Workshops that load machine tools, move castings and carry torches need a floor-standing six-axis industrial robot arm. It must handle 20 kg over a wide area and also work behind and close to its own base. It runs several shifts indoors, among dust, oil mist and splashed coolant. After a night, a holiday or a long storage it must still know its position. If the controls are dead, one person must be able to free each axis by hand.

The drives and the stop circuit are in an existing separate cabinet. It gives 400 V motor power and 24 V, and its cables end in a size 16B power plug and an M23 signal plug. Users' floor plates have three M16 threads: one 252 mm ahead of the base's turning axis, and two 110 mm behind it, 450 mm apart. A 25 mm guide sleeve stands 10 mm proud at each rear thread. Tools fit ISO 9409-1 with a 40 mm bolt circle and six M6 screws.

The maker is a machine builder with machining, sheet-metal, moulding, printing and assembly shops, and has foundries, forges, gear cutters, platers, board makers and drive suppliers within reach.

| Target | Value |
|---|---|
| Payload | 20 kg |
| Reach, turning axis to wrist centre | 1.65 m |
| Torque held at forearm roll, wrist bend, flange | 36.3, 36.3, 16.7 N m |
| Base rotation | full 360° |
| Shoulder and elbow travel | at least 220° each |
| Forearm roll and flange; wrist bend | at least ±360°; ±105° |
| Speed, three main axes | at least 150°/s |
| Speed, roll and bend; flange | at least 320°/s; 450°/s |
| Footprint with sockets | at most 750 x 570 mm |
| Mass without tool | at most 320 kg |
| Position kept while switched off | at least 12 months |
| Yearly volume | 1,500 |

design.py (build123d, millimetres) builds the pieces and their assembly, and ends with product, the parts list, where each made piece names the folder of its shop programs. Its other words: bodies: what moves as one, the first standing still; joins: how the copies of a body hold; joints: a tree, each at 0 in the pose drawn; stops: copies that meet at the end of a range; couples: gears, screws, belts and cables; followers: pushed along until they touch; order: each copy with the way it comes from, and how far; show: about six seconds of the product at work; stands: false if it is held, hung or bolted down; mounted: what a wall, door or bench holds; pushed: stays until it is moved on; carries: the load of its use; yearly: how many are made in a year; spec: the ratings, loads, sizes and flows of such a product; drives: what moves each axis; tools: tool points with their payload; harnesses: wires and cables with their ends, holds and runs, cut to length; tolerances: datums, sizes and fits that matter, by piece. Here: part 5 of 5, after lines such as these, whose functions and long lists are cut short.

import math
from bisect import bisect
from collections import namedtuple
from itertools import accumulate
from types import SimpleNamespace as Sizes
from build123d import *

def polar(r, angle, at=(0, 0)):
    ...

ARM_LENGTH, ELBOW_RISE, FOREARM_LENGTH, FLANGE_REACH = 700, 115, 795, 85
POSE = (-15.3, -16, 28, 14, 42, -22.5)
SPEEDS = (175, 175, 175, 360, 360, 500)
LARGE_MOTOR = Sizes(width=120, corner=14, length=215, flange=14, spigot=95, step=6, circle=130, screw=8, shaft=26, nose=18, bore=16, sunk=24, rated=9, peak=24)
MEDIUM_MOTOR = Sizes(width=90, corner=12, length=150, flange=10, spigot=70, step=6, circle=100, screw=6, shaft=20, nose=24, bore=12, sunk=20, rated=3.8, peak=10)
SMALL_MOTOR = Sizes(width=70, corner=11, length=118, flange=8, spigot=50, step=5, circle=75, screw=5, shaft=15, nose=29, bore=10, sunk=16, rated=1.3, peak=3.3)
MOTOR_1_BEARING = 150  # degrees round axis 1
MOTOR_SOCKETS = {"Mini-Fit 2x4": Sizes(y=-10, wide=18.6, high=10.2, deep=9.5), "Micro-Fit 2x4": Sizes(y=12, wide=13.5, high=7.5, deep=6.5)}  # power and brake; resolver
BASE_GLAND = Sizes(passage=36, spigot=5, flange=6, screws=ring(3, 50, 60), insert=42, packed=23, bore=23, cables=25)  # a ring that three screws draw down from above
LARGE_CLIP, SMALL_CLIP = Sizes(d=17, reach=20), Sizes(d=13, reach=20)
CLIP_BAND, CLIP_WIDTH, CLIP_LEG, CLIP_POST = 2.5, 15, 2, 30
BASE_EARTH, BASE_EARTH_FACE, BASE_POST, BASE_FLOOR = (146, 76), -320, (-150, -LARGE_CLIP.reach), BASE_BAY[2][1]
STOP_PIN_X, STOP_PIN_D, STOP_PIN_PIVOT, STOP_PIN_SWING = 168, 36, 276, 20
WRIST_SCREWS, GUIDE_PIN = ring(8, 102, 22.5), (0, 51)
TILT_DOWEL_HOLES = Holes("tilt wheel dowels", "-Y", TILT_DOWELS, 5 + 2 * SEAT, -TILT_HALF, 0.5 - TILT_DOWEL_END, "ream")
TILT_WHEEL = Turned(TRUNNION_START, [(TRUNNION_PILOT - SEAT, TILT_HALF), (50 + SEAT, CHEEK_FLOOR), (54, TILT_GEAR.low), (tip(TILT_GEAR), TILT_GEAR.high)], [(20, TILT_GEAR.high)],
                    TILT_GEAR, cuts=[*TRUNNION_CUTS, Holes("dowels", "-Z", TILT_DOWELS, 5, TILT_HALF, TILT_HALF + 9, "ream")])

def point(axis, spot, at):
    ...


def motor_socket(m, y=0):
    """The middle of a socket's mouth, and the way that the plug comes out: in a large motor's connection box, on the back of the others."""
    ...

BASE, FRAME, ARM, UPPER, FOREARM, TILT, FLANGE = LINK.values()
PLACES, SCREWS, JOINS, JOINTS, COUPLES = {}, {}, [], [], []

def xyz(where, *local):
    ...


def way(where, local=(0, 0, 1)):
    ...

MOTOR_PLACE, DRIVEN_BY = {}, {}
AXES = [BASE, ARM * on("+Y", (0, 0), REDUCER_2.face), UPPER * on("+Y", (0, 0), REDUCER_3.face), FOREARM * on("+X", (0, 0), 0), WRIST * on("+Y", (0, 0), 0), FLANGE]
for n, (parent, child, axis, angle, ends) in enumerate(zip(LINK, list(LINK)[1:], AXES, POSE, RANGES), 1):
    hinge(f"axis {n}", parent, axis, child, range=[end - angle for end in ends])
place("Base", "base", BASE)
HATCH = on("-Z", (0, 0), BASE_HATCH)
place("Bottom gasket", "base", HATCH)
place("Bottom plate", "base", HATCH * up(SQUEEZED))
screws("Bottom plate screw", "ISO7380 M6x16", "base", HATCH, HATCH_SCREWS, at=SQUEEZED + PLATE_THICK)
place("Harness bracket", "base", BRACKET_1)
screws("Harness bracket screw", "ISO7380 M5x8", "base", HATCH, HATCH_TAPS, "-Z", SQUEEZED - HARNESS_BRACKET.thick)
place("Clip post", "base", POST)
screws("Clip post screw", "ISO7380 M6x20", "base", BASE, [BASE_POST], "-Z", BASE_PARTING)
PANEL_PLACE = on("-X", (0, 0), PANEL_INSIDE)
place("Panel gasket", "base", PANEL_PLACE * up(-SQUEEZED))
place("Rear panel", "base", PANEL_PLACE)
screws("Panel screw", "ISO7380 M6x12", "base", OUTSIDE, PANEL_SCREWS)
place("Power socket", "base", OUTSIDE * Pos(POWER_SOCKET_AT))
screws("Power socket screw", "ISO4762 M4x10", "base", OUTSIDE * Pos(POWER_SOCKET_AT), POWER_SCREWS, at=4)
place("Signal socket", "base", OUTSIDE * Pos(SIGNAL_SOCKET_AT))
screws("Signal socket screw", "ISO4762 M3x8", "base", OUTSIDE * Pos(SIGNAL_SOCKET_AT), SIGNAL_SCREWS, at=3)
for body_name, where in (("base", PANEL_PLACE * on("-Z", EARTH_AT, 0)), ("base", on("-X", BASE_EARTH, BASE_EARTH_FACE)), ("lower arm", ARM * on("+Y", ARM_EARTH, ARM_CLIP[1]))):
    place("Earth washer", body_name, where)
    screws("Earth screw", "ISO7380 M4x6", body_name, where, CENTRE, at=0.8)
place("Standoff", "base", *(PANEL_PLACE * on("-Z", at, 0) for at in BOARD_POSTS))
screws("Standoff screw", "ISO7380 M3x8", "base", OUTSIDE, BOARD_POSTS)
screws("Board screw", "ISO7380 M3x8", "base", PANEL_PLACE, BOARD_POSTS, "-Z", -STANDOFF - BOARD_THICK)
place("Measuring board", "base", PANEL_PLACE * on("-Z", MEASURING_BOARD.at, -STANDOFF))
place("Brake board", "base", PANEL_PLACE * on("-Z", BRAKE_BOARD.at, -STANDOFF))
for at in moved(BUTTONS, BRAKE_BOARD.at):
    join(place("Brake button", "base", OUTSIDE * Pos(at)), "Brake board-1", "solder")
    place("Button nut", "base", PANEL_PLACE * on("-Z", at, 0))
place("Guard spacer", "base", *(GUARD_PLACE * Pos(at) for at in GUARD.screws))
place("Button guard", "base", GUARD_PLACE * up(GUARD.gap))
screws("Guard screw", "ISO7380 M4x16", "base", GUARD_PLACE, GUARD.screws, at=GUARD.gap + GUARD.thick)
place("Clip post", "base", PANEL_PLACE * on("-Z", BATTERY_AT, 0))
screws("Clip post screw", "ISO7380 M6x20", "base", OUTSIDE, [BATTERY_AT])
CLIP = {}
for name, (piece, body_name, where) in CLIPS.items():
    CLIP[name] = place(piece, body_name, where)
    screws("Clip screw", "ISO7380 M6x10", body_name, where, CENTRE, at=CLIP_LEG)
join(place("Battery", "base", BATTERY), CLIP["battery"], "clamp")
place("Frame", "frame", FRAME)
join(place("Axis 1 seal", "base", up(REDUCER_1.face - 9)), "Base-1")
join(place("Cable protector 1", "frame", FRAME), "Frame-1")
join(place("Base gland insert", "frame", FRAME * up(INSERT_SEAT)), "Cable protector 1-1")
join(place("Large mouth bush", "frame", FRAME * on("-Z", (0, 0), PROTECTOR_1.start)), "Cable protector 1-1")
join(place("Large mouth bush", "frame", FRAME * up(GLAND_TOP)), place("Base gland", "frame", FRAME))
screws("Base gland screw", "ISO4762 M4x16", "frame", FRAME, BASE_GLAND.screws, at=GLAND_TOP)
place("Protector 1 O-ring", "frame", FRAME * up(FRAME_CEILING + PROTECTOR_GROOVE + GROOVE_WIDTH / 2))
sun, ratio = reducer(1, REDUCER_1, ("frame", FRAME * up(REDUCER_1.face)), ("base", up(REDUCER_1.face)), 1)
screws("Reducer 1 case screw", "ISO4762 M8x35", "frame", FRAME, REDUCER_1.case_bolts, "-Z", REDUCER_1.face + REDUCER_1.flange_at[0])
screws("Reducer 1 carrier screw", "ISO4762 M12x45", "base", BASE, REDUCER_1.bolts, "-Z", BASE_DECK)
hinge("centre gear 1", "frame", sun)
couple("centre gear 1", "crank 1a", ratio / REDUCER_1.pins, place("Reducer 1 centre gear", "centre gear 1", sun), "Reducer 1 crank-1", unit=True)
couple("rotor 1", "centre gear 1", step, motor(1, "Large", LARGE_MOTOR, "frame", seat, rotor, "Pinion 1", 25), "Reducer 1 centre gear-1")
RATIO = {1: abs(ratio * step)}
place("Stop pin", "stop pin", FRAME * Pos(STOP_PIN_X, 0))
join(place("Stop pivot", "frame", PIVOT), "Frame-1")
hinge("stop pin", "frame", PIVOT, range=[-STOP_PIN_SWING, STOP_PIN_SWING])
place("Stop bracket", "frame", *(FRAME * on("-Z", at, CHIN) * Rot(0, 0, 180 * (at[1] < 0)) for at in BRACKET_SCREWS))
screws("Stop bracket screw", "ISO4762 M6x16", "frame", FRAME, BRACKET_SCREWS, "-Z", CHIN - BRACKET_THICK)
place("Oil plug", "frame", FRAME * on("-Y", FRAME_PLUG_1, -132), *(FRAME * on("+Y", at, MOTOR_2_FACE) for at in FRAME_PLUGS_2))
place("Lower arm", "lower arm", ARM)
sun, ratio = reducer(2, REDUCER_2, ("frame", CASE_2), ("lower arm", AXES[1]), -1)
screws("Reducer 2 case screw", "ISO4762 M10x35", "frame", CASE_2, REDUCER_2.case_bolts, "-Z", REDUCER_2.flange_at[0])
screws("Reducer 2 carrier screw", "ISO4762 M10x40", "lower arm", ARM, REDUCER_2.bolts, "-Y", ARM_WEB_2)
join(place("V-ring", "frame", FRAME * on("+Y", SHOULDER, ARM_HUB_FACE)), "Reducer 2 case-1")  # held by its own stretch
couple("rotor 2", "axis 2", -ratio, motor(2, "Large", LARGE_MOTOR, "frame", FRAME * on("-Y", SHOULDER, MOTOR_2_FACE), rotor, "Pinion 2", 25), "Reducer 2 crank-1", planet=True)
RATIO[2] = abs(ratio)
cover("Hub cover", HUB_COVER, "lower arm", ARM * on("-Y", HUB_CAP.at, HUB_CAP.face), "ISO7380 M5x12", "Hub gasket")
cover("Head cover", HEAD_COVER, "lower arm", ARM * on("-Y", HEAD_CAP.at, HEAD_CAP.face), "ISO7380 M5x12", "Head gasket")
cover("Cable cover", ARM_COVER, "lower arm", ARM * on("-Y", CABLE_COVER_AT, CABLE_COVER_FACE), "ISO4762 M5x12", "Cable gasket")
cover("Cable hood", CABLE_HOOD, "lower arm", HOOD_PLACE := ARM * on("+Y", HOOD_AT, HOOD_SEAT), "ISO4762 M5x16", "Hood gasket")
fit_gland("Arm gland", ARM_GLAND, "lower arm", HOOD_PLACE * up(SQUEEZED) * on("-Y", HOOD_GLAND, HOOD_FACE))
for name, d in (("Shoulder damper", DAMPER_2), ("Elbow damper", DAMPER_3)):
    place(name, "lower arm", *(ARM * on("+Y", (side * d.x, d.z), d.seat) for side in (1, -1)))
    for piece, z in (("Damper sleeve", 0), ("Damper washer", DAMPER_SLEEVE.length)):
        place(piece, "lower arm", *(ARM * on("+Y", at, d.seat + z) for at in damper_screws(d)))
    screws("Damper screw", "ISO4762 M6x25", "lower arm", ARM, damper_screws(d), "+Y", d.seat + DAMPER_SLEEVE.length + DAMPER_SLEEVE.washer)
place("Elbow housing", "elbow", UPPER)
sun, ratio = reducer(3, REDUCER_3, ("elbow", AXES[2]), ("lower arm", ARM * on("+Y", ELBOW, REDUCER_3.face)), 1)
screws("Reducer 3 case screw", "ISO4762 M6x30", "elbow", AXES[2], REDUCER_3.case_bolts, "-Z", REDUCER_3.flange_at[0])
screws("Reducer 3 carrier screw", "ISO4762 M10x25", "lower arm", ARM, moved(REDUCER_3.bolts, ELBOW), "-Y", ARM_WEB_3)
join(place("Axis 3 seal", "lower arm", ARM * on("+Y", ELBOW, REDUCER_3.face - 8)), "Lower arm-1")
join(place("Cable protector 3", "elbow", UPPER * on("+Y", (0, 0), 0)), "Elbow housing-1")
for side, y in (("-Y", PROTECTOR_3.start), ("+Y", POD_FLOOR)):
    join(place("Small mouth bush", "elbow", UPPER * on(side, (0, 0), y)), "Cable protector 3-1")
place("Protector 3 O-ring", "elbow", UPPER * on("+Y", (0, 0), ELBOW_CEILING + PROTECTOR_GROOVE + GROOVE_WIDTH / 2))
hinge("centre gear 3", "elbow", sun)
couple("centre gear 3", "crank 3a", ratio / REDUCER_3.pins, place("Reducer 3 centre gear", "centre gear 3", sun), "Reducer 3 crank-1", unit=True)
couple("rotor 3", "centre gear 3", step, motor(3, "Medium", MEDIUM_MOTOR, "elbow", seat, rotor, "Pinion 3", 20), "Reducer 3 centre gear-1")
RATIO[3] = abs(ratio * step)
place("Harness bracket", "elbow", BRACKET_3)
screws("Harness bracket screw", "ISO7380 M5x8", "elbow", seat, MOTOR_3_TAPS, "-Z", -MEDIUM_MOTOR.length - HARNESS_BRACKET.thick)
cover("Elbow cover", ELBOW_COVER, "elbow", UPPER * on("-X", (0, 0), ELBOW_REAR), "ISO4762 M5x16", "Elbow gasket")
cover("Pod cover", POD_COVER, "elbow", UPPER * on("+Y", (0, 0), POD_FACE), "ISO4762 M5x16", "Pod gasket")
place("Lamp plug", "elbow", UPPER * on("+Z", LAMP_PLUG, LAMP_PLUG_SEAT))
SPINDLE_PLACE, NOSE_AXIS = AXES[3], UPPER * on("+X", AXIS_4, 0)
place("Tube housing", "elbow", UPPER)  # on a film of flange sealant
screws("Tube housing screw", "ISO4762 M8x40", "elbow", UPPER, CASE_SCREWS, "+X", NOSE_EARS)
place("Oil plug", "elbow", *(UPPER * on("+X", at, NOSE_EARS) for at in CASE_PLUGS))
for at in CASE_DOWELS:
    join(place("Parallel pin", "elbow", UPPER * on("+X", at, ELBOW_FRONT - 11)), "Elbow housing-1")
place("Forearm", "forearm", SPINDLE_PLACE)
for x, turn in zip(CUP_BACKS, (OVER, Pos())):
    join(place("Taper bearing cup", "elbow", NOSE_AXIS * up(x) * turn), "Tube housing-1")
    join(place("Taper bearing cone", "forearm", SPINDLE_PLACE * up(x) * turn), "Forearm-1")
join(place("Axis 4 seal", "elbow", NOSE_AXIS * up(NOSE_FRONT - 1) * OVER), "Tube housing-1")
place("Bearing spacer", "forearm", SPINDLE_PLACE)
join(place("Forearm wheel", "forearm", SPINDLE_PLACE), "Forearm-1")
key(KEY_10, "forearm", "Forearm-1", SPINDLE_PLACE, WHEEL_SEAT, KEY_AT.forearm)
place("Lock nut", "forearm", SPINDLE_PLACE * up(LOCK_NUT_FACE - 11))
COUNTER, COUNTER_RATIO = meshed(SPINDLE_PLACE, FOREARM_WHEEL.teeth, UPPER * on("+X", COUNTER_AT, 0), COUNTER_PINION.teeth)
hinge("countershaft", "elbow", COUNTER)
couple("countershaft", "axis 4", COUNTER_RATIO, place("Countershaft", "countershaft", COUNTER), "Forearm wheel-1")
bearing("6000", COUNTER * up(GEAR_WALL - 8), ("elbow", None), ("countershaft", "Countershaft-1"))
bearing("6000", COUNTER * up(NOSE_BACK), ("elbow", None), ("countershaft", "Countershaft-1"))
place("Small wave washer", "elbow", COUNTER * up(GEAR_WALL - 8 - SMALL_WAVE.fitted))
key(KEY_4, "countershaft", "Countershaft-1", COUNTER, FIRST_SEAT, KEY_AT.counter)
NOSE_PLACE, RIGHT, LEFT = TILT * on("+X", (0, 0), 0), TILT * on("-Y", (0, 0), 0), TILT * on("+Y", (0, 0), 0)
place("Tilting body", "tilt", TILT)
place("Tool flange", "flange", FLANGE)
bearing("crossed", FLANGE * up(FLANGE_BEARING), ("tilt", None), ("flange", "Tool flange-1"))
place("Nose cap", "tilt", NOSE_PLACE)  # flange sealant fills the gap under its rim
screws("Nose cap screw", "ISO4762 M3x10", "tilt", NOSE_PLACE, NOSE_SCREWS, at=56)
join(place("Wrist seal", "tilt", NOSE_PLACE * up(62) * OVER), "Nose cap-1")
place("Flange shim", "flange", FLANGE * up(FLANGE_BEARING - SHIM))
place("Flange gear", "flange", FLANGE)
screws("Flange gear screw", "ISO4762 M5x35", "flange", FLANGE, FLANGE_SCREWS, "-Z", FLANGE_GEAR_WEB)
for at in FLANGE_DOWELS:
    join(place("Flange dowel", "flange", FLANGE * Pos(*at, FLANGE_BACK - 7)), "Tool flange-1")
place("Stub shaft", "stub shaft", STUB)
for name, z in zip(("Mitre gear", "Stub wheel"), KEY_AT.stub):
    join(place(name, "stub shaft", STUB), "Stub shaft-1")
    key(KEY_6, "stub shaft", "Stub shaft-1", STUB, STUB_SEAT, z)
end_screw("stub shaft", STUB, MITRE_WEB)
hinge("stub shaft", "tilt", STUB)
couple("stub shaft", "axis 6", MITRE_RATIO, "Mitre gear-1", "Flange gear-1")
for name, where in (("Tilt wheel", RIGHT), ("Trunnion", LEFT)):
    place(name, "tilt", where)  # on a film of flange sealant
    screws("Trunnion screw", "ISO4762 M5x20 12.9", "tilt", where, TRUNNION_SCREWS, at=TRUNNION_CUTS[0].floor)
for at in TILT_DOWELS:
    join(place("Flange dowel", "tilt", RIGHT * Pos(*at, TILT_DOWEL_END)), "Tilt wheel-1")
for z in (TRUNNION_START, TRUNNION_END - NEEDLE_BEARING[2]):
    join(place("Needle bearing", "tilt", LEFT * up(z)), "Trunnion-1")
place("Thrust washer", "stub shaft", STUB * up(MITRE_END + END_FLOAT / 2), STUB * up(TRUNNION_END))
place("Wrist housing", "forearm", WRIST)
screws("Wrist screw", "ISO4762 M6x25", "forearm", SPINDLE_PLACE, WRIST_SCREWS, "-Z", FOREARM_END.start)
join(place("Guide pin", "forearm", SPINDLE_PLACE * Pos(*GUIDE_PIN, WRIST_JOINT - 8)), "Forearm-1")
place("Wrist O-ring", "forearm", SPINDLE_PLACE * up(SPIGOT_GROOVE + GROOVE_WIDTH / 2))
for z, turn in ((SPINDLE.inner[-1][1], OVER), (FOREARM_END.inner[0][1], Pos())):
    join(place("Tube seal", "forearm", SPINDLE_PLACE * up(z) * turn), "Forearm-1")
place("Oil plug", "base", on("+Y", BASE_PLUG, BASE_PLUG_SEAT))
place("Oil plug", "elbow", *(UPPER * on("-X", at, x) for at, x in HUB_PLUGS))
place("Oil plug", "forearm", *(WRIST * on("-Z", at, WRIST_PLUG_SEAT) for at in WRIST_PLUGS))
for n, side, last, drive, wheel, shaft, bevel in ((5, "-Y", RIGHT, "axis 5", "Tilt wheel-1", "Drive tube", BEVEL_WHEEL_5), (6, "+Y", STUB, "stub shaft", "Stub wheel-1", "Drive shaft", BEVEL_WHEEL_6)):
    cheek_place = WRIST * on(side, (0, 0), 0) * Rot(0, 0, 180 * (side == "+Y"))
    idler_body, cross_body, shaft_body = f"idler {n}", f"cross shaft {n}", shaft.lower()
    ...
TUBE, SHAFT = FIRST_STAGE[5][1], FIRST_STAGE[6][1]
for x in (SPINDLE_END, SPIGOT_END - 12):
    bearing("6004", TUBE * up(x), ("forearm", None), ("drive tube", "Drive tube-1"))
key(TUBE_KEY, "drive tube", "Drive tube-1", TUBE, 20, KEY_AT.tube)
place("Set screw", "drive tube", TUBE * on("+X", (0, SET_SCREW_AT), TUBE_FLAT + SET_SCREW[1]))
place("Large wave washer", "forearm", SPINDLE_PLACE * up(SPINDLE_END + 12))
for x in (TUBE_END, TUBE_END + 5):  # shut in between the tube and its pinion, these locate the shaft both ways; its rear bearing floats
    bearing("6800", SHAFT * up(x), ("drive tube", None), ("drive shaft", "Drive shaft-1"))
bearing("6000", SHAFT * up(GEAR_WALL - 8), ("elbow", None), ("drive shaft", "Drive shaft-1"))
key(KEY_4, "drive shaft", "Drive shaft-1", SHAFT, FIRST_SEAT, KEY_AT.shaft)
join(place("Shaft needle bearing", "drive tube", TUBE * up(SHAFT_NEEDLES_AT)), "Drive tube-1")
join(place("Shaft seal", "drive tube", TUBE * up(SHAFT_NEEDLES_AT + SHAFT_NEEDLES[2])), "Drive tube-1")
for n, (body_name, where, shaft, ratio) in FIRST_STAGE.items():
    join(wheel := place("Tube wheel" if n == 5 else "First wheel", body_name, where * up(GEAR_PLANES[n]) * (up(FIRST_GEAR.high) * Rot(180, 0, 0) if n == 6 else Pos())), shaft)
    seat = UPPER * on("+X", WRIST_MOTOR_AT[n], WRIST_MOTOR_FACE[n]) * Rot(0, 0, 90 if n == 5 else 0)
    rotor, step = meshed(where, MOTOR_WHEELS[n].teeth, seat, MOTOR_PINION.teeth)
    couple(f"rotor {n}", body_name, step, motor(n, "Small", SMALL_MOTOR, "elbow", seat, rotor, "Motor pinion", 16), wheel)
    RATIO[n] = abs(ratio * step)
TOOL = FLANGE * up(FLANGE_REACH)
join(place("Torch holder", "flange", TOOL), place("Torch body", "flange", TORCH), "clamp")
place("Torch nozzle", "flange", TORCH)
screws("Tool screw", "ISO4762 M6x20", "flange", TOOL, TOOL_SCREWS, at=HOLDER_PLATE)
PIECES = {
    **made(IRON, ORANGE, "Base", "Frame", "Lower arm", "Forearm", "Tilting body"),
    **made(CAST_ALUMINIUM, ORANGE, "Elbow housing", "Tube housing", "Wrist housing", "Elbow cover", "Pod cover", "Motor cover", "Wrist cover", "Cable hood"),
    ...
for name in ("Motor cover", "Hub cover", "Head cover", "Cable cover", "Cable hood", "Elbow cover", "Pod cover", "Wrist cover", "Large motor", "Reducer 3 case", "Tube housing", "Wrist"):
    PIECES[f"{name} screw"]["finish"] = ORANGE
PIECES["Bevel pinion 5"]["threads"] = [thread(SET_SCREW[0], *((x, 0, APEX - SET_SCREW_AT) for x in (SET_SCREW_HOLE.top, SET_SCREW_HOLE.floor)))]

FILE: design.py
def copies(name, *numbers):
    return [f"{name}-{k}" for k in numbers or range(1, len(PLACES[name]) + 1)]


def batch(name, k, count):
    """The k-th set of count copies."""
    return copies(name, *range((k - 1) * count + 1, k * count + 1))


def place_of(copy):
    name, _, k = copy.rpartition("-")
    return PLACES[name][int(k) - 1][1]


def put(names, travel, along=None):
    """A step of the order: the copies come along their own z, or that of along; from below if travel is negative."""
    names = copies(names) if isinstance(names, str) and names in PLACES else [names] if isinstance(names, str) else names
    return {"put": names, "from": way(along or place_of(names[0]), (0, 0, math.copysign(1, travel))), "travel": abs(travel)}


def group(name, first, *steps):
    return {"group": name, "steps": [{"put": [first]}, *steps]}


def rings(size, k):
    return [f"Bearing {size} outer ring-{k}", f"Bearing {size} inner ring-{k}"]


def stretch(seal):
    return {"put": copies(seal), "in_place": "opened"}  # an endless ring, stretched over the spigot into its groove


def with_o_ring(name, first, seal, travel):
    return [{"group": name, "steps": [{"put": first}, stretch(seal)]}, put(f"@{name}", travel, place_of(first[0]))]


def fit_reducer(n, travel):
    parts = [copy for name in PLACES if name.startswith(f"Reducer {n}") and "reducer" in PIECES[name]["bought"] for copy in copies(name)]
    return with_o_ring(f"reducer {n}", parts, f"Reducer {n} pilot O-ring", travel)


def fit_motor(n, pinion_copy, travel):
    size, k = DRIVEN_BY[n][0].split()[0], int(DRIVEN_BY[n][0][-1])
    steps = [{"put": DRIVEN_BY[n]}, put(pinion_copy, 40), put(f"{size} motor O-ring-{k}", 120)] + [put(f"Cable gland-{k}", 30) for _ in range(n < 3)]
    return [{"group": f"motor {n}", "steps": steps}, put(f"@motor {n}", -travel, MOTOR_PLACE[n]), put(batch(f"{size} motor screw", k, 4), 240)]


def fit_cover(name, k=1, gasket=None):
    count = len(PLACES[f"{name} screw"]) // len(PLACES[name])
    return [*([put(f"{gasket}-{k}", 60)] if gasket else []), put(f"{name}-{k}", 60), put(batch(f"{name} screw", k, count), 70)]


def fit_clip(name, travel=30):
    return [put(CLIP[name], travel), put(f"Clip screw-{list(CLIP).index(name) + 1}", travel)]


def dogleg(copy, travel, *moves):
    """The copy leaves its place along its own z, and goes on by these moves."""
    return {"put": [copy], "path": [way(place_of(copy), (0, 0, travel)), *moves]}


def wrist_train(n):
    k, cheek_place = n - 4, place_of(f"Bearing carrier-{n - 4}")
    return [group(f"cartridge {n}", f"Bearing carrier-{k}", put(rings("6003", 2 * k), -30), put(rings("6003", 2 * k - 1), -30), put(f"Cross shaft-{k}", 60),
                  put(f"Bevel shim-{k}", -30), put(f"Key 5-{k}", 50), put(f"Bevel wheel {n}-1", -30), put(f"Gear washer-{k + 1}", 20), put(f"Gear screw-{k + 1}", 20)),
            put(f"@cartridge {n}", 80, cheek_place), put(batch("Bearing carrier screw", k, 4), 40), put(f"Idler pin-{k}", 40), put(f"Idler screw-{k}", 50),
            group(f"idler {n}", f"Idler-{k}", put(rings("6005", k), 20)), put(f"@idler {n}", 30, cheek_place), put(f"Circlip-{k}", 20)]


OUT_OF_NOSE, OUT_OF_BAY = way(TILT, (110, 0, 0)), [-220, 0, 0]
ORDER = [
    {"put": ["Base-1"]}, put("Axis 1 seal", 40), put("Oil plug-7", 130), put("Earth washer-2", 40), put("Earth screw-2", 40),
    dogleg("Clip post-1", 45, OUT_OF_BAY), put("Clip post screw-1", 30), dogleg(CLIP["base"], 15, OUT_OF_BAY), dogleg("Clip screw-1", 30, OUT_OF_BAY),
    group("turntable", "Frame-1", *with_o_ring("protector 1", ["Cable protector 1-1"], "Protector 1 O-ring", -210), *fit_reducer(1, -140),
          put("Reducer 1 case screw", 100), put("Reducer 1 O-ring", -40), put("Reducer 1 inner O-ring", -40), put("Large mouth bush-1", 30),
          put("Stop pin", -140), put("Stop pivot", 80), put("Stop bracket", 110), put("Stop bracket screw", 120)),
    put("@turntable", 80, BASE), put("Reducer 1 carrier screw", 200),
    *fit_reducer(2, -120), put("Reducer 2 case screw", 100), put("V-ring", -60), put("Reducer 2 O-ring", -30),
    put("Oil plug-1", 30), put(copies("Oil plug", 2, 3), 30), *fit_motor(1, "Pinion 1-1", 340), *fit_motor(2, "Pinion 2-1", 190),
    group("lower arm", "Lower arm-1", put("Axis 3 seal", 50), put("Shoulder damper", 30), put("Elbow damper", 30), put("Damper sleeve", 40), put("Damper washer", 40),
          put("Damper screw", 50), put("Earth washer-3", 20), put("Earth screw-3", 20), *fit_clip("arm"), *fit_cover("Cable hood", 1, "Hood gasket"),
          dogleg("Arm gland-1", 10, way(ARM, (0, 60, 0)))),
    put("@lower arm", -80, AXES[1]), put("Reducer 2 carrier screw", 130),

    # The rear cone is pressed onto the spindle only when the forearm is in; here it goes in with its cup
    group("tube unit", "Tube housing-1", put(["Taper bearing cup-1", "Taper bearing cone-1"], 50), put("Bearing spacer", 110), put(["Taper bearing cup-2", "Taper bearing cone-2"], 50),
          put("Axis 4 seal", -30), put("Forearm", 180),
          dogleg("Key 10-1", 8, way(UPPER, (-50, 0, 0))), put("Forearm wheel", -50), put("Lock nut", -30),
          put("Tube seal-1", 40), put("Large wave washer", -30), put(rings("6004", 1), -30),
          group("drive tube", "Drive tube-1", put("Shaft needle bearing", 60), put("Shaft seal", 50)), put("@drive tube", 530, TUBE), put("Tube seal-2", 50), put(rings("6004", 2), 40),
          put("Tube key-1", 8), put("Tube wheel", -30), put("Drive shaft", -560), put(rings("6800", 1), 40), put(rings("6800", 2), 40),
          put("Bevel pinion 5", -50), put("Set screw", 20), put("Bevel pinion 6", -30), put("Key 4-2", 8), put("First wheel-2", 50), put(rings("6000", 3), -20),
          group("countershaft", "Countershaft-1", put("Key 4-1", 8), put("First wheel-1", -50), put(rings("6000", 2), 20), put(rings("6000", 1), -20)),
          {"put": ["@countershaft"], "path": [way(COUNTER, (0, 0, -9)), way(UPPER, (0, 0, -100))]}),
    group("upper arm", "Elbow housing-1", put("Small wave washer", 100), put("Parallel pin", 30),
          put("@tube unit", 110, NOSE_AXIS), put("Tube housing screw", 60), put(copies("Oil plug", 4, 5, 6), 30), put(copies("Oil plug", 8, 9), 30), put("Lamp plug", 30),
          *with_o_ring("protector 3", ["Cable protector 3-1"], "Protector 3 O-ring", -90), *fit_reducer(3, -100),
          put("Reducer 3 case screw", 80), put("Reducer 3 O-ring", -30), put("Reducer 3 inner O-ring", -30),
          put("Small mouth bush-1", 30), put("Small mouth bush-2", 180), *fit_clip("elbow", 120),
          *fit_motor(3, "Pinion 3-1", 220), *(step for n in (5, 6, 4) for step in fit_motor(n, f"Motor pinion-{n - 3}", 220))),
    put("@upper arm", 80, AXES[2]), put("Reducer 3 carrier screw", 80),
    group("flange", "Tool flange-1", group("nose", "Nose cap-1", put("Wrist seal-1", -20)), put("@nose", -60, FLANGE), put(rings("crossed", 1), -50), put(batch("Flange dowel", 1, 2), -30),
          put("Flange shim", -30), put("Flange gear", -30), put("Flange gear screw", 50)),
    group("wrist", "Wrist housing-1", *(put(copy, 40) for copy in (*copies("Wrist seal", 2, 3), *copies("Axis 5 shim"))), put("Tilting body", 130, AXES[3]),
          group("trunnion", "Trunnion-1", put("Needle bearing-1", -30), put("Needle bearing-2", 30), put(rings("61810", 2), -30)),
          put("@trunnion", 50, LEFT), put(batch("Trunnion screw", 2, 6), 50),
          group("stub", "Stub shaft-1", put("Key 6-1", 8), put("Thrust washer-1", 60)), put("@stub", -180, LEFT),
          dogleg("Mitre gear-1", -26, OUT_OF_NOSE), put("Gear washer-1", 100), put("Gear screw-1", 110),
          put("Thrust washer-2", 30), dogleg("Key 6-2", 8, way(LEFT, (0, 0, 30))), put("Stub wheel", 30),
          group("tilt wheel", "Tilt wheel-1", put(rings("61810", 1), -30), put(batch("Flange dowel", 2, 2), -30)), put("@tilt wheel", 50, RIGHT), put(batch("Trunnion screw", 1, 6), 50),
          put("@flange", 70, FLANGE), put("Nose cap screw", 50),
          put(copies("Oil plug", 10, 11), 30), *wrist_train(6)),
    put("Guide pin", 30), stretch("Wrist O-ring"), put("@wrist", 90, AXES[3]), *(dogleg(copy, 30, way(SPINDLE_PLACE, at)) for copy, at in zip(copies("Wrist screw"), WRIST_SCREWS)),
    *wrist_train(5), *fit_cover("Wrist cover", 1, "Wrist gasket"), *fit_cover("Wrist cover", 2, "Wrist gasket"),  # bevel wheel 5 would stand in the way of pinion 6
    group("hatch", "Bottom plate-1", put("Harness bracket-1", 30), put(batch("Harness bracket screw", 1, 2), 80), *fit_clip("axis 1")),
    put("Bottom gasket", 30), put("@hatch", 90, HATCH), put("Bottom plate screw", 40),
    group("pod bracket", "Harness bracket-2", *fit_clip("axis 3")), put("@pod bracket", 50, AXES[2]), put(batch("Harness bracket screw", 2, 2), 30),
    put("Base gland insert", 40), group("gland ring", "Base gland-1", put("Large mouth bush-2", 30)),
    {"put": ["@gland ring"], "path": [[0, 0, BASE_GLAND.spigot + 1], way(FRAME, (*polar(200, MOTOR_1_BEARING + 90), 0))]}, put("Base gland screw", 200),
    put("Arm gland insert", 24), put("Cable gland insert-1", 24), put("Cable gland insert-2", 24),
    group("panel", "Rear panel-1", put("Power socket", 30), put("Power socket screw", 60), put("Signal socket", 30), put("Signal socket screw", 40),
          put("Earth washer-1", 20), put("Earth screw-1", 20), put("Brake button", 40), put("Button nut", 40), put("Standoff", 30), put("Standoff screw", 30),
          put("Measuring board", 30), put("Brake board", 30), put("Board screw", 30), put("Clip post-2", 20), put("Clip post screw-2", 20), *fit_clip("battery"), put("Battery", -60),
          put("Guard spacer", 20), put("Button guard", 50), put("Guard screw", 50)),
    put("Panel gasket", 30), put("@panel", 60, PANEL_PLACE), put("Panel screw", 40),
    *fit_cover("Motor cover", 1, "Motor gasket"), *fit_cover("Motor cover", 2, "Motor gasket"), *fit_cover("Pod cover", 1, "Pod gasket"), *fit_cover("Elbow cover", 1, "Elbow gasket"),
    *fit_cover("Hub cover", 1, "Hub gasket"), *fit_cover("Head cover", 1, "Head gasket"), *fit_cover("Cable cover", 1, "Cable gasket"),
    # Each gear room is now filled with oil through its plug; the oil is no piece
    put("Torch holder", 30), put("Tool screw", 30), put(["Torch body-1", "Torch nozzle-1"], 120),
]

# The control cabinet holds the supplies, the six servo drivers and the stop circuit, which cuts the drivers and drops the brakes. Its cables end at the rear panel.
#   Motors 1, 2: 400 V, 6 A (16 A peak), 1 mm2; motor 3: 2.6 A (7 A), motors 4 to 6: 1.2 A (3.2 A), 0.5 mm2; each from its driver through the power socket, with its earth.
#   LIFT: 24 V, 2.2 A from the brake contactor, through the brake board's diodes to the six brakes; a two-way suppressor clamps each coil at 39 V.
#   +24V: 2.2 A for the six release buttons, fused at 4 A on the brake board.
#   Measuring board: 24 V, 0.1 A through the signal socket, fused at 0.5 A, and the 7.2 V battery; RS-422 to the cabinet.
# Each motor has six fine-stranded PTFE cores for its power and brake, and three thin screened pairs for its resolver, each set on a plug of its own.
# The cores are sheathed from gland to gland, where they run outside. A screen is earthed at the motor's case and, through the board's standoffs, at the panel.
# Through axes 1 and 3 cores and pairs lie loose, and a clip holds them on the axis: 278 of straight length take 180 degrees each way on axis 1, and 260 take
# 127.5 on axis 3, whose clip is closed at mid-travel. That is 650 and 490 degrees a metre; the pairs bear 720 and the thickest cores 1000.
PHASES = {"Large": (1, 7, 6, 0.5), "Medium": (0.5, 5.9, 2.6, 0.4), "Small": (0.5, 5.9, 1.2, 0.25)}  # mm2, the cable's diameter, amps, amps of the brake
RESOLVER_PAIR = 2.5
SHOULDER_LOOP = 770  # it arches over motor 1: a longer one drops round that motor, a shorter one is taut at the front end of axis 2
MOTORS = dict(enumerate((LARGE_MOTOR, LARGE_MOTOR, MEDIUM_MOTOR, SMALL_MOTOR, SMALL_MOTOR, SMALL_MOTOR), 1))


def end_at(copy, by, at, out, row=(0, 1, 0), **more):
    where = place_of(copy)
    return {"on": copy, "by": by, "at": xyz(where, *at), "out": way(where, out), "row": way(where, row), **more}


def hold(name, c):
    where = place_of(CLIP[name])
    return {"by": CLIP[name], "at": xyz(where, c.reach, 0, c.d / 2 + CLIP_BAND), "along": way(where, (0, 1, 0))}


def gland(name, k=1, after=None):
    insert = f"{name} insert-{k}"
    return {"by": insert, "at": xyz(place_of(insert), 0, 0, 9), "along": way(place_of(insert)), "after": after or insert}


def sheath_end(name, behind):
    """The sheaths end just inside a gland."""
    body_name, where = PLACES[f"{name} insert"][0]
    return {"by": "strip", "at": xyz(where, 0, 0, -behind), "along": way(where), "body": body_name}


def motor_cores(n):
    """Net, pin at the panel, pin at the motor, mm2, colour and amps."""
    area, _, amps, brake = PHASES[DRIVEN_BY[n][0].split()[0]]
    power = [(f"{net}{n}", f"power.{4 * n - 4 + k}", pin, area, colour, amps * (k < 4))
             for k, (net, pin, colour) in enumerate((("U", 1, "brown"), ("V", 2, "black"), ("W", 5, "grey"), ("PE", 6, "green-yellow")), 1)]
    return [*power, (f"BRAKE{n}", f"brakes.{n}", 4, 0.25, "red", brake), ("GND", f"brakes.{n + 6}", 8, 0.25, "blue", brake)]


def motor_tails(n):
    """The loose cores in the base and, to the elbow's motors, in the arm."""
    return [[net, *ends, f"{area} mm2 PTFE flex 600 V {colour}", amps] for net, start, pin, area, colour, amps in motor_cores(n)
            for ends in [(start, f"standpipe.{n}{pin}"), *[(f"arm inlet.{n}{pin}", f"m{n}.{pin}")] * (n > 2)]]


def motor_cable(n):
    size, d, *_ = PHASES[DRIVEN_BY[n][0].split()[0]]
    cores = [[net, f"{n}{pin}", f"{n}{pin}" if n > 2 else str(pin), f"{colour} {area} mm2", amps] for net, _, pin, area, colour, amps in motor_cores(n)]
    return {"kind": f"6x{size} robot cable 600 V", "d": d, "from": "standpipe", "to": "arm inlet" if n > 2 else f"m{n}", "cores": cores}


def resolver_pairs(n):
    """The screens of sine and cosine are joined to one lead at each end."""
    first = 4 * ((n - 1) % 3)
    pairs = (("EXCP", "EXCN", "white", "brown"), (f"SINP{n}", f"SINN{n}", "green", "yellow"), (f"COSP{n}", f"COSN{n}", "grey", "pink"))
    return [{"kind": "2x0.14 screened PTFE robot cable", "d": RESOLVER_PAIR, "from": "low" if n < 4 else "high", "to": f"r{n}",
             "cores": [[net, str(first + k), str(k), one, 0.03], [back, str(first + k + 12), str(k + 4), other, 0.03],
                       ["SCREEN", str(first + (4 if k == 1 else 16)), "4" if k == 1 else "8", "screen", 0]]} for k, (net, back, one, other) in enumerate(pairs, 1)]


def motor_runs(n, start, lengths, path=()):
    return [{"via": [start, length, *path, f"{plug}{n}"], "cover": "ties"} for plug, length in zip("mr", lengths)]


ELBOW_RUNS = {3: ("axis 3", (115, 120), (0, 120, -10), (0, 120, -50)), 4: ("elbow", (195, 195), (0, -15, 100), (-30, -28, 110), (-65, -25, 100), (-83, 0, 88)),
              5: ("elbow", (145, 155), (-2, -16, 100), (-35, -34, 112), (-58, -41, 135)), 6: ("elbow", (205, 210), (0, -10, 105), (-35, -12, 124), (-72, -18, 140), (-74, -3, 168))}
CONTACTS = {str(k + 1): xyz(place_of("Power socket-1"), 7 * (k % 4 - 1.5), 8 * (3.5 - k // 4), -18) for k in range(32)}
HARNESSES = [
    {"name": "Arm", "after": "Wrist screw-8",
     "ends": {"power": end_at("Power socket-1", "ferrule", (0, 0, -18), (0, 0, -1), pins=CONTACTS),
              "standpipe": sheath_end("Base gland", 8), "arm inlet": sheath_end("Arm gland", 22),
              "earth": end_at("Earth washer-1", "ring M4", (0, 0, 0), (0, 1, 0), (0, 0, 1)),
              "base earth": end_at("Earth washer-2", "ring M4", (0, 0, 0), (0, 1, 0), (0, 0, 1)),
              "arm earth": end_at("Earth washer-3", "ring M4", (0, 0, 0), (-1, 0, 0), (0, 0, 1)),
              "feed": {"board": "Brake board-1", "ref": "J1"}, "brakes": {"board": "Brake board-1", "ref": "J2", "keyed": "red housing"},
              "low": {"board": "Measuring board-1", "ref": "J2", "keyed": "numbered sleeve"}, "high": {"board": "Measuring board-1", "ref": "J3", "keyed": "numbered sleeve"},
              **{f"{plug}{n}": end_at(DRIVEN_BY[n][0], kind, *motor_socket(m, socket.y), keyed="numbered sleeve") for n, m in MOTORS.items() for plug, (kind, socket) in zip("mr", MOTOR_SOCKETS.items())}},
     "holds": {"bay": {"at": [-175, 0, BASE_FLOOR + CLIP_POST + LARGE_CLIP.d / 2 + CLIP_BAND], "along": [1, 0, 0]},
               **{name: hold(name, LARGE_CLIP) for name in ("base", "arm")}, "axis 1": hold("axis 1", LARGE_CLIP) | {"after": "@hatch"},
               "axis 3": hold("axis 3", SMALL_CLIP) | {"after": "Harness bracket screw-4"}, "elbow": hold("elbow", SMALL_CLIP),
               "frame": gland("Base gland", after="Base gland screw-3"), "hood": gland("Arm gland"), "gland 1": gland("Cable gland"), "gland 2": gland("Cable gland", 2)},
     "runs": [*({"via": [name, length, "bay"], "cover": "ties"} for name, length in (("power", 235), ("earth", 285), ("base earth", 270), ("feed", 170), ("brakes", 170), ("low", 185), ("high", 215))),
              ["bay", 25, "base"],
              {"via": ["base", 190, [-100, 0, 52], [-42, 0, 25], [-10, 0, 36], "axis 1"], "cover": "braid"},
              ["axis 1", 284, "standpipe", 17, "frame"],
              {"via": ["frame", 320, xyz(FRAME, 8, 50, 430), xyz(FRAME, 15, 130, 425), xyz(FRAME, -10, 170, 462), "gland 1"], "cover": "braid"},
              {"via": ["frame", 380, xyz(FRAME, 14, 50, 450), xyz(FRAME, 36, 140, 455), xyz(FRAME, 12, 225, 445), "gland 2"], "cover": "braid"},
              *(run for n in (1, 2) for run in motor_runs(n, f"gland {n}", (91, 96))),
              {"via": ["frame", SHOULDER_LOOP, xyz(FRAME, 0, 10, 480), xyz(FRAME, -70, 50, 560), xyz(FRAME, -180, 10, 560), xyz(FRAME, -150, -85, 560), xyz(ARM, -85, -98, 255), "arm", 49, "hood"], "cover": "braid"},
              ["arm", 135, xyz(ARM, -5, -98, 285), xyz(ARM, 12, -98, 250), "arm earth"],
              ["hood", 31, "arm inlet"],
              {"via": ["arm inlet", 645, xyz(ARM, -30, -120, 400), xyz(ARM, -22, -170, 470), xyz(ARM, 0, -193, 640), xyz(ARM, 0, -170, ARM_LENGTH), xyz(UPPER, 0, -55, 0), "axis 3"], "cover": "braid"},
              {"via": ["axis 3", 255, *(xyz(UPPER, *at) for at in ((22, 127, 0), (44, 100, 0), (36, 35, 2), (12, -5, 25))), "elbow"], "cover": "braid"},
              *(run for n, (start, lengths, *path) in ELBOW_RUNS.items() for run in motor_runs(n, start, lengths, [xyz(UPPER, *at) for at in path]))],
     "wires": [*(wire for n in MOTORS for wire in motor_tails(n)), ["PE", "power.25", "earth.1", "1.5 mm2 green-yellow"],
               ["PE", "power.29", "base earth.1", "1.5 mm2 green-yellow"], ["PE", "power.30", "arm earth.1", "1 mm2 PTFE flex 600 V green-yellow"],
               *([net, f"power.{25 + k}", f"feed.{k}", f"AWG20 {colour}", 2.2] for k, (net, colour) in enumerate((("+24V", "red"), ("LIFT", "orange"), ("GND", "blue")), 1))],
     "cables": [cable for n in MOTORS for cable in (motor_cable(n), *resolver_pairs(n))]},
    {"name": "Signal", "after": "Battery-1",
     "ends": {"socket": end_at("Signal socket-1", "solder", (0, 0, -12), (0, 0, -1), pitch=2.5), "board": {"board": "Measuring board-1", "ref": "J1"}},
     "runs": [{"via": ["socket", 90, "board"], "cover": "twisted"}],
     "wires": [[net, f"socket.{k}", f"board.{k}", f"AWG24 {colour}", 0.1] for k, (net, colour) in
               enumerate((("+24V", "red"), ("TXP", "green"), ("RXP", "white"), ("GND", "blue"), ("TXN", "yellow"), ("RXN", "brown")), 1)]},
    {"name": "Battery", "after": "Battery-1",
     "ends": {"cell": end_at("Battery-1", "lead", (0, 0, 0), (0, 0, -1), pitch=3), "board": {"board": "Measuring board-1", "ref": "J4"}},
     "runs": [["cell", 110, "board"]],
     "wires": [["VBAT", "cell.1", "board.1", "AWG26 red", 0.01], ["GND", "cell.2", "board.2", "AWG26 black", 0.01]]},
]

# Through reducer or gear train a motor keeps 85% of its torque; the controller holds it to what the gearing and its bearings bear (rated, peak).
GEAR_LIMIT = {1: (980, 2450), 2: (1225, 3000), 3: (490, 1225), 4: (60, 150), 5: (56, 100), 6: (20, 40)}


def drive(n):
    rated, peak = (min(round(0.85 * RATIO[n] * torque), limit) for torque, limit in zip((MOTORS[n].rated, MOTORS[n].peak), GEAR_LIMIT[n]))
    # Motor 6 turns with axis 4 as well as with axis 5
    return {"joint": f"axis {n}", "by": DRIVEN_BY[n], "rated": rated, "peak": peak, "speed": SPEEDS[n - 1], "brake": True} | ({"with": f"axis {n - 1}"} if n > 4 else {})


def close_positions(holes, zone):
    return {"features": [{"at": [round(v, 3) for v in point(holes.side, at, (holes.top + holes.floor) / 2)], "position": zone} for at in holes.spots]}


# The dowels of axis 5 go in together with a pilot: their holes are jig-ground in the wheel, and reamed in the body in the set-up that bores the pilot.
TOLERANCES = {"Tilt wheel": close_positions(TILT_WHEEL.cuts[-1], 0.01), "Tilting body": close_positions(TILT_DOWEL_HOLES, 0.02)}

PATH = [(0.8, (-10.0, 16.3, -4.6, 9.4, 41.1, -15.0)), (0.8, (10.0, 16.3, -4.6, -9.4, 41.1, 15.0)), (0.8, (15.3, -16.1, 27.8, -14.0, 42.1, 22.7)),
        (0.8, POSE), (1.6, (70, 10, -30, 90, -80, 180)), (1.6, POSE)]

product = {
    "name": "Six-axis industrial robot, 20 kg at 1.65 m",
    "yearly": 1500,
    "pieces": PIECES,
    "bodies": {name: [copy for piece in PLACES for copy, (owner, _) in zip(copies(piece), PLACES[piece]) if owner == name] for name in ["base", *(j["moves"] for j in JOINTS)]},
    "joins": JOINS,
    "joints": JOINTS,
    "couples": COUPLES,
    "followers": [{"joint": "stop pin", "between": ["Stop pin-1", "Base-1"], "pushed": True}],
    "stops": [{"joint": "stop pin", "at": side * STOP_PIN_SWING, "between": ["Stop pin-1", "Frame-1"]} for side in (-1, 1)],
    "drives": [drive(n) for n in MOTORS],
    "tools": [{"on": "Tool flange-1", "at": xyz(TOOL), "payload_kg": 20}],
    "harnesses": HARNESSES,
    "tolerances": TOLERANCES,
    "order": ORDER,
    "show": [{"move": {f"axis {n}": round(a - drawn, 1) for n, (a, drawn) in enumerate(zip(angles, POSE), 1)}, "seconds": seconds} for seconds, angles in PATH],
    "carries": [{"on": ["Tool flange-1"], "newtons": 200}],
    "stands": False,
    "mounted": ["Base-1"],
    "spec": {"grams": 272000, "mates": [["Tool flange-1", "PCD 40"]],
             "loads": [{"joint": f"axis {n}", "newton_metres": torque} for n, torque in ((4, 36.3), (5, 36.3), (6, 16.7))]},
}
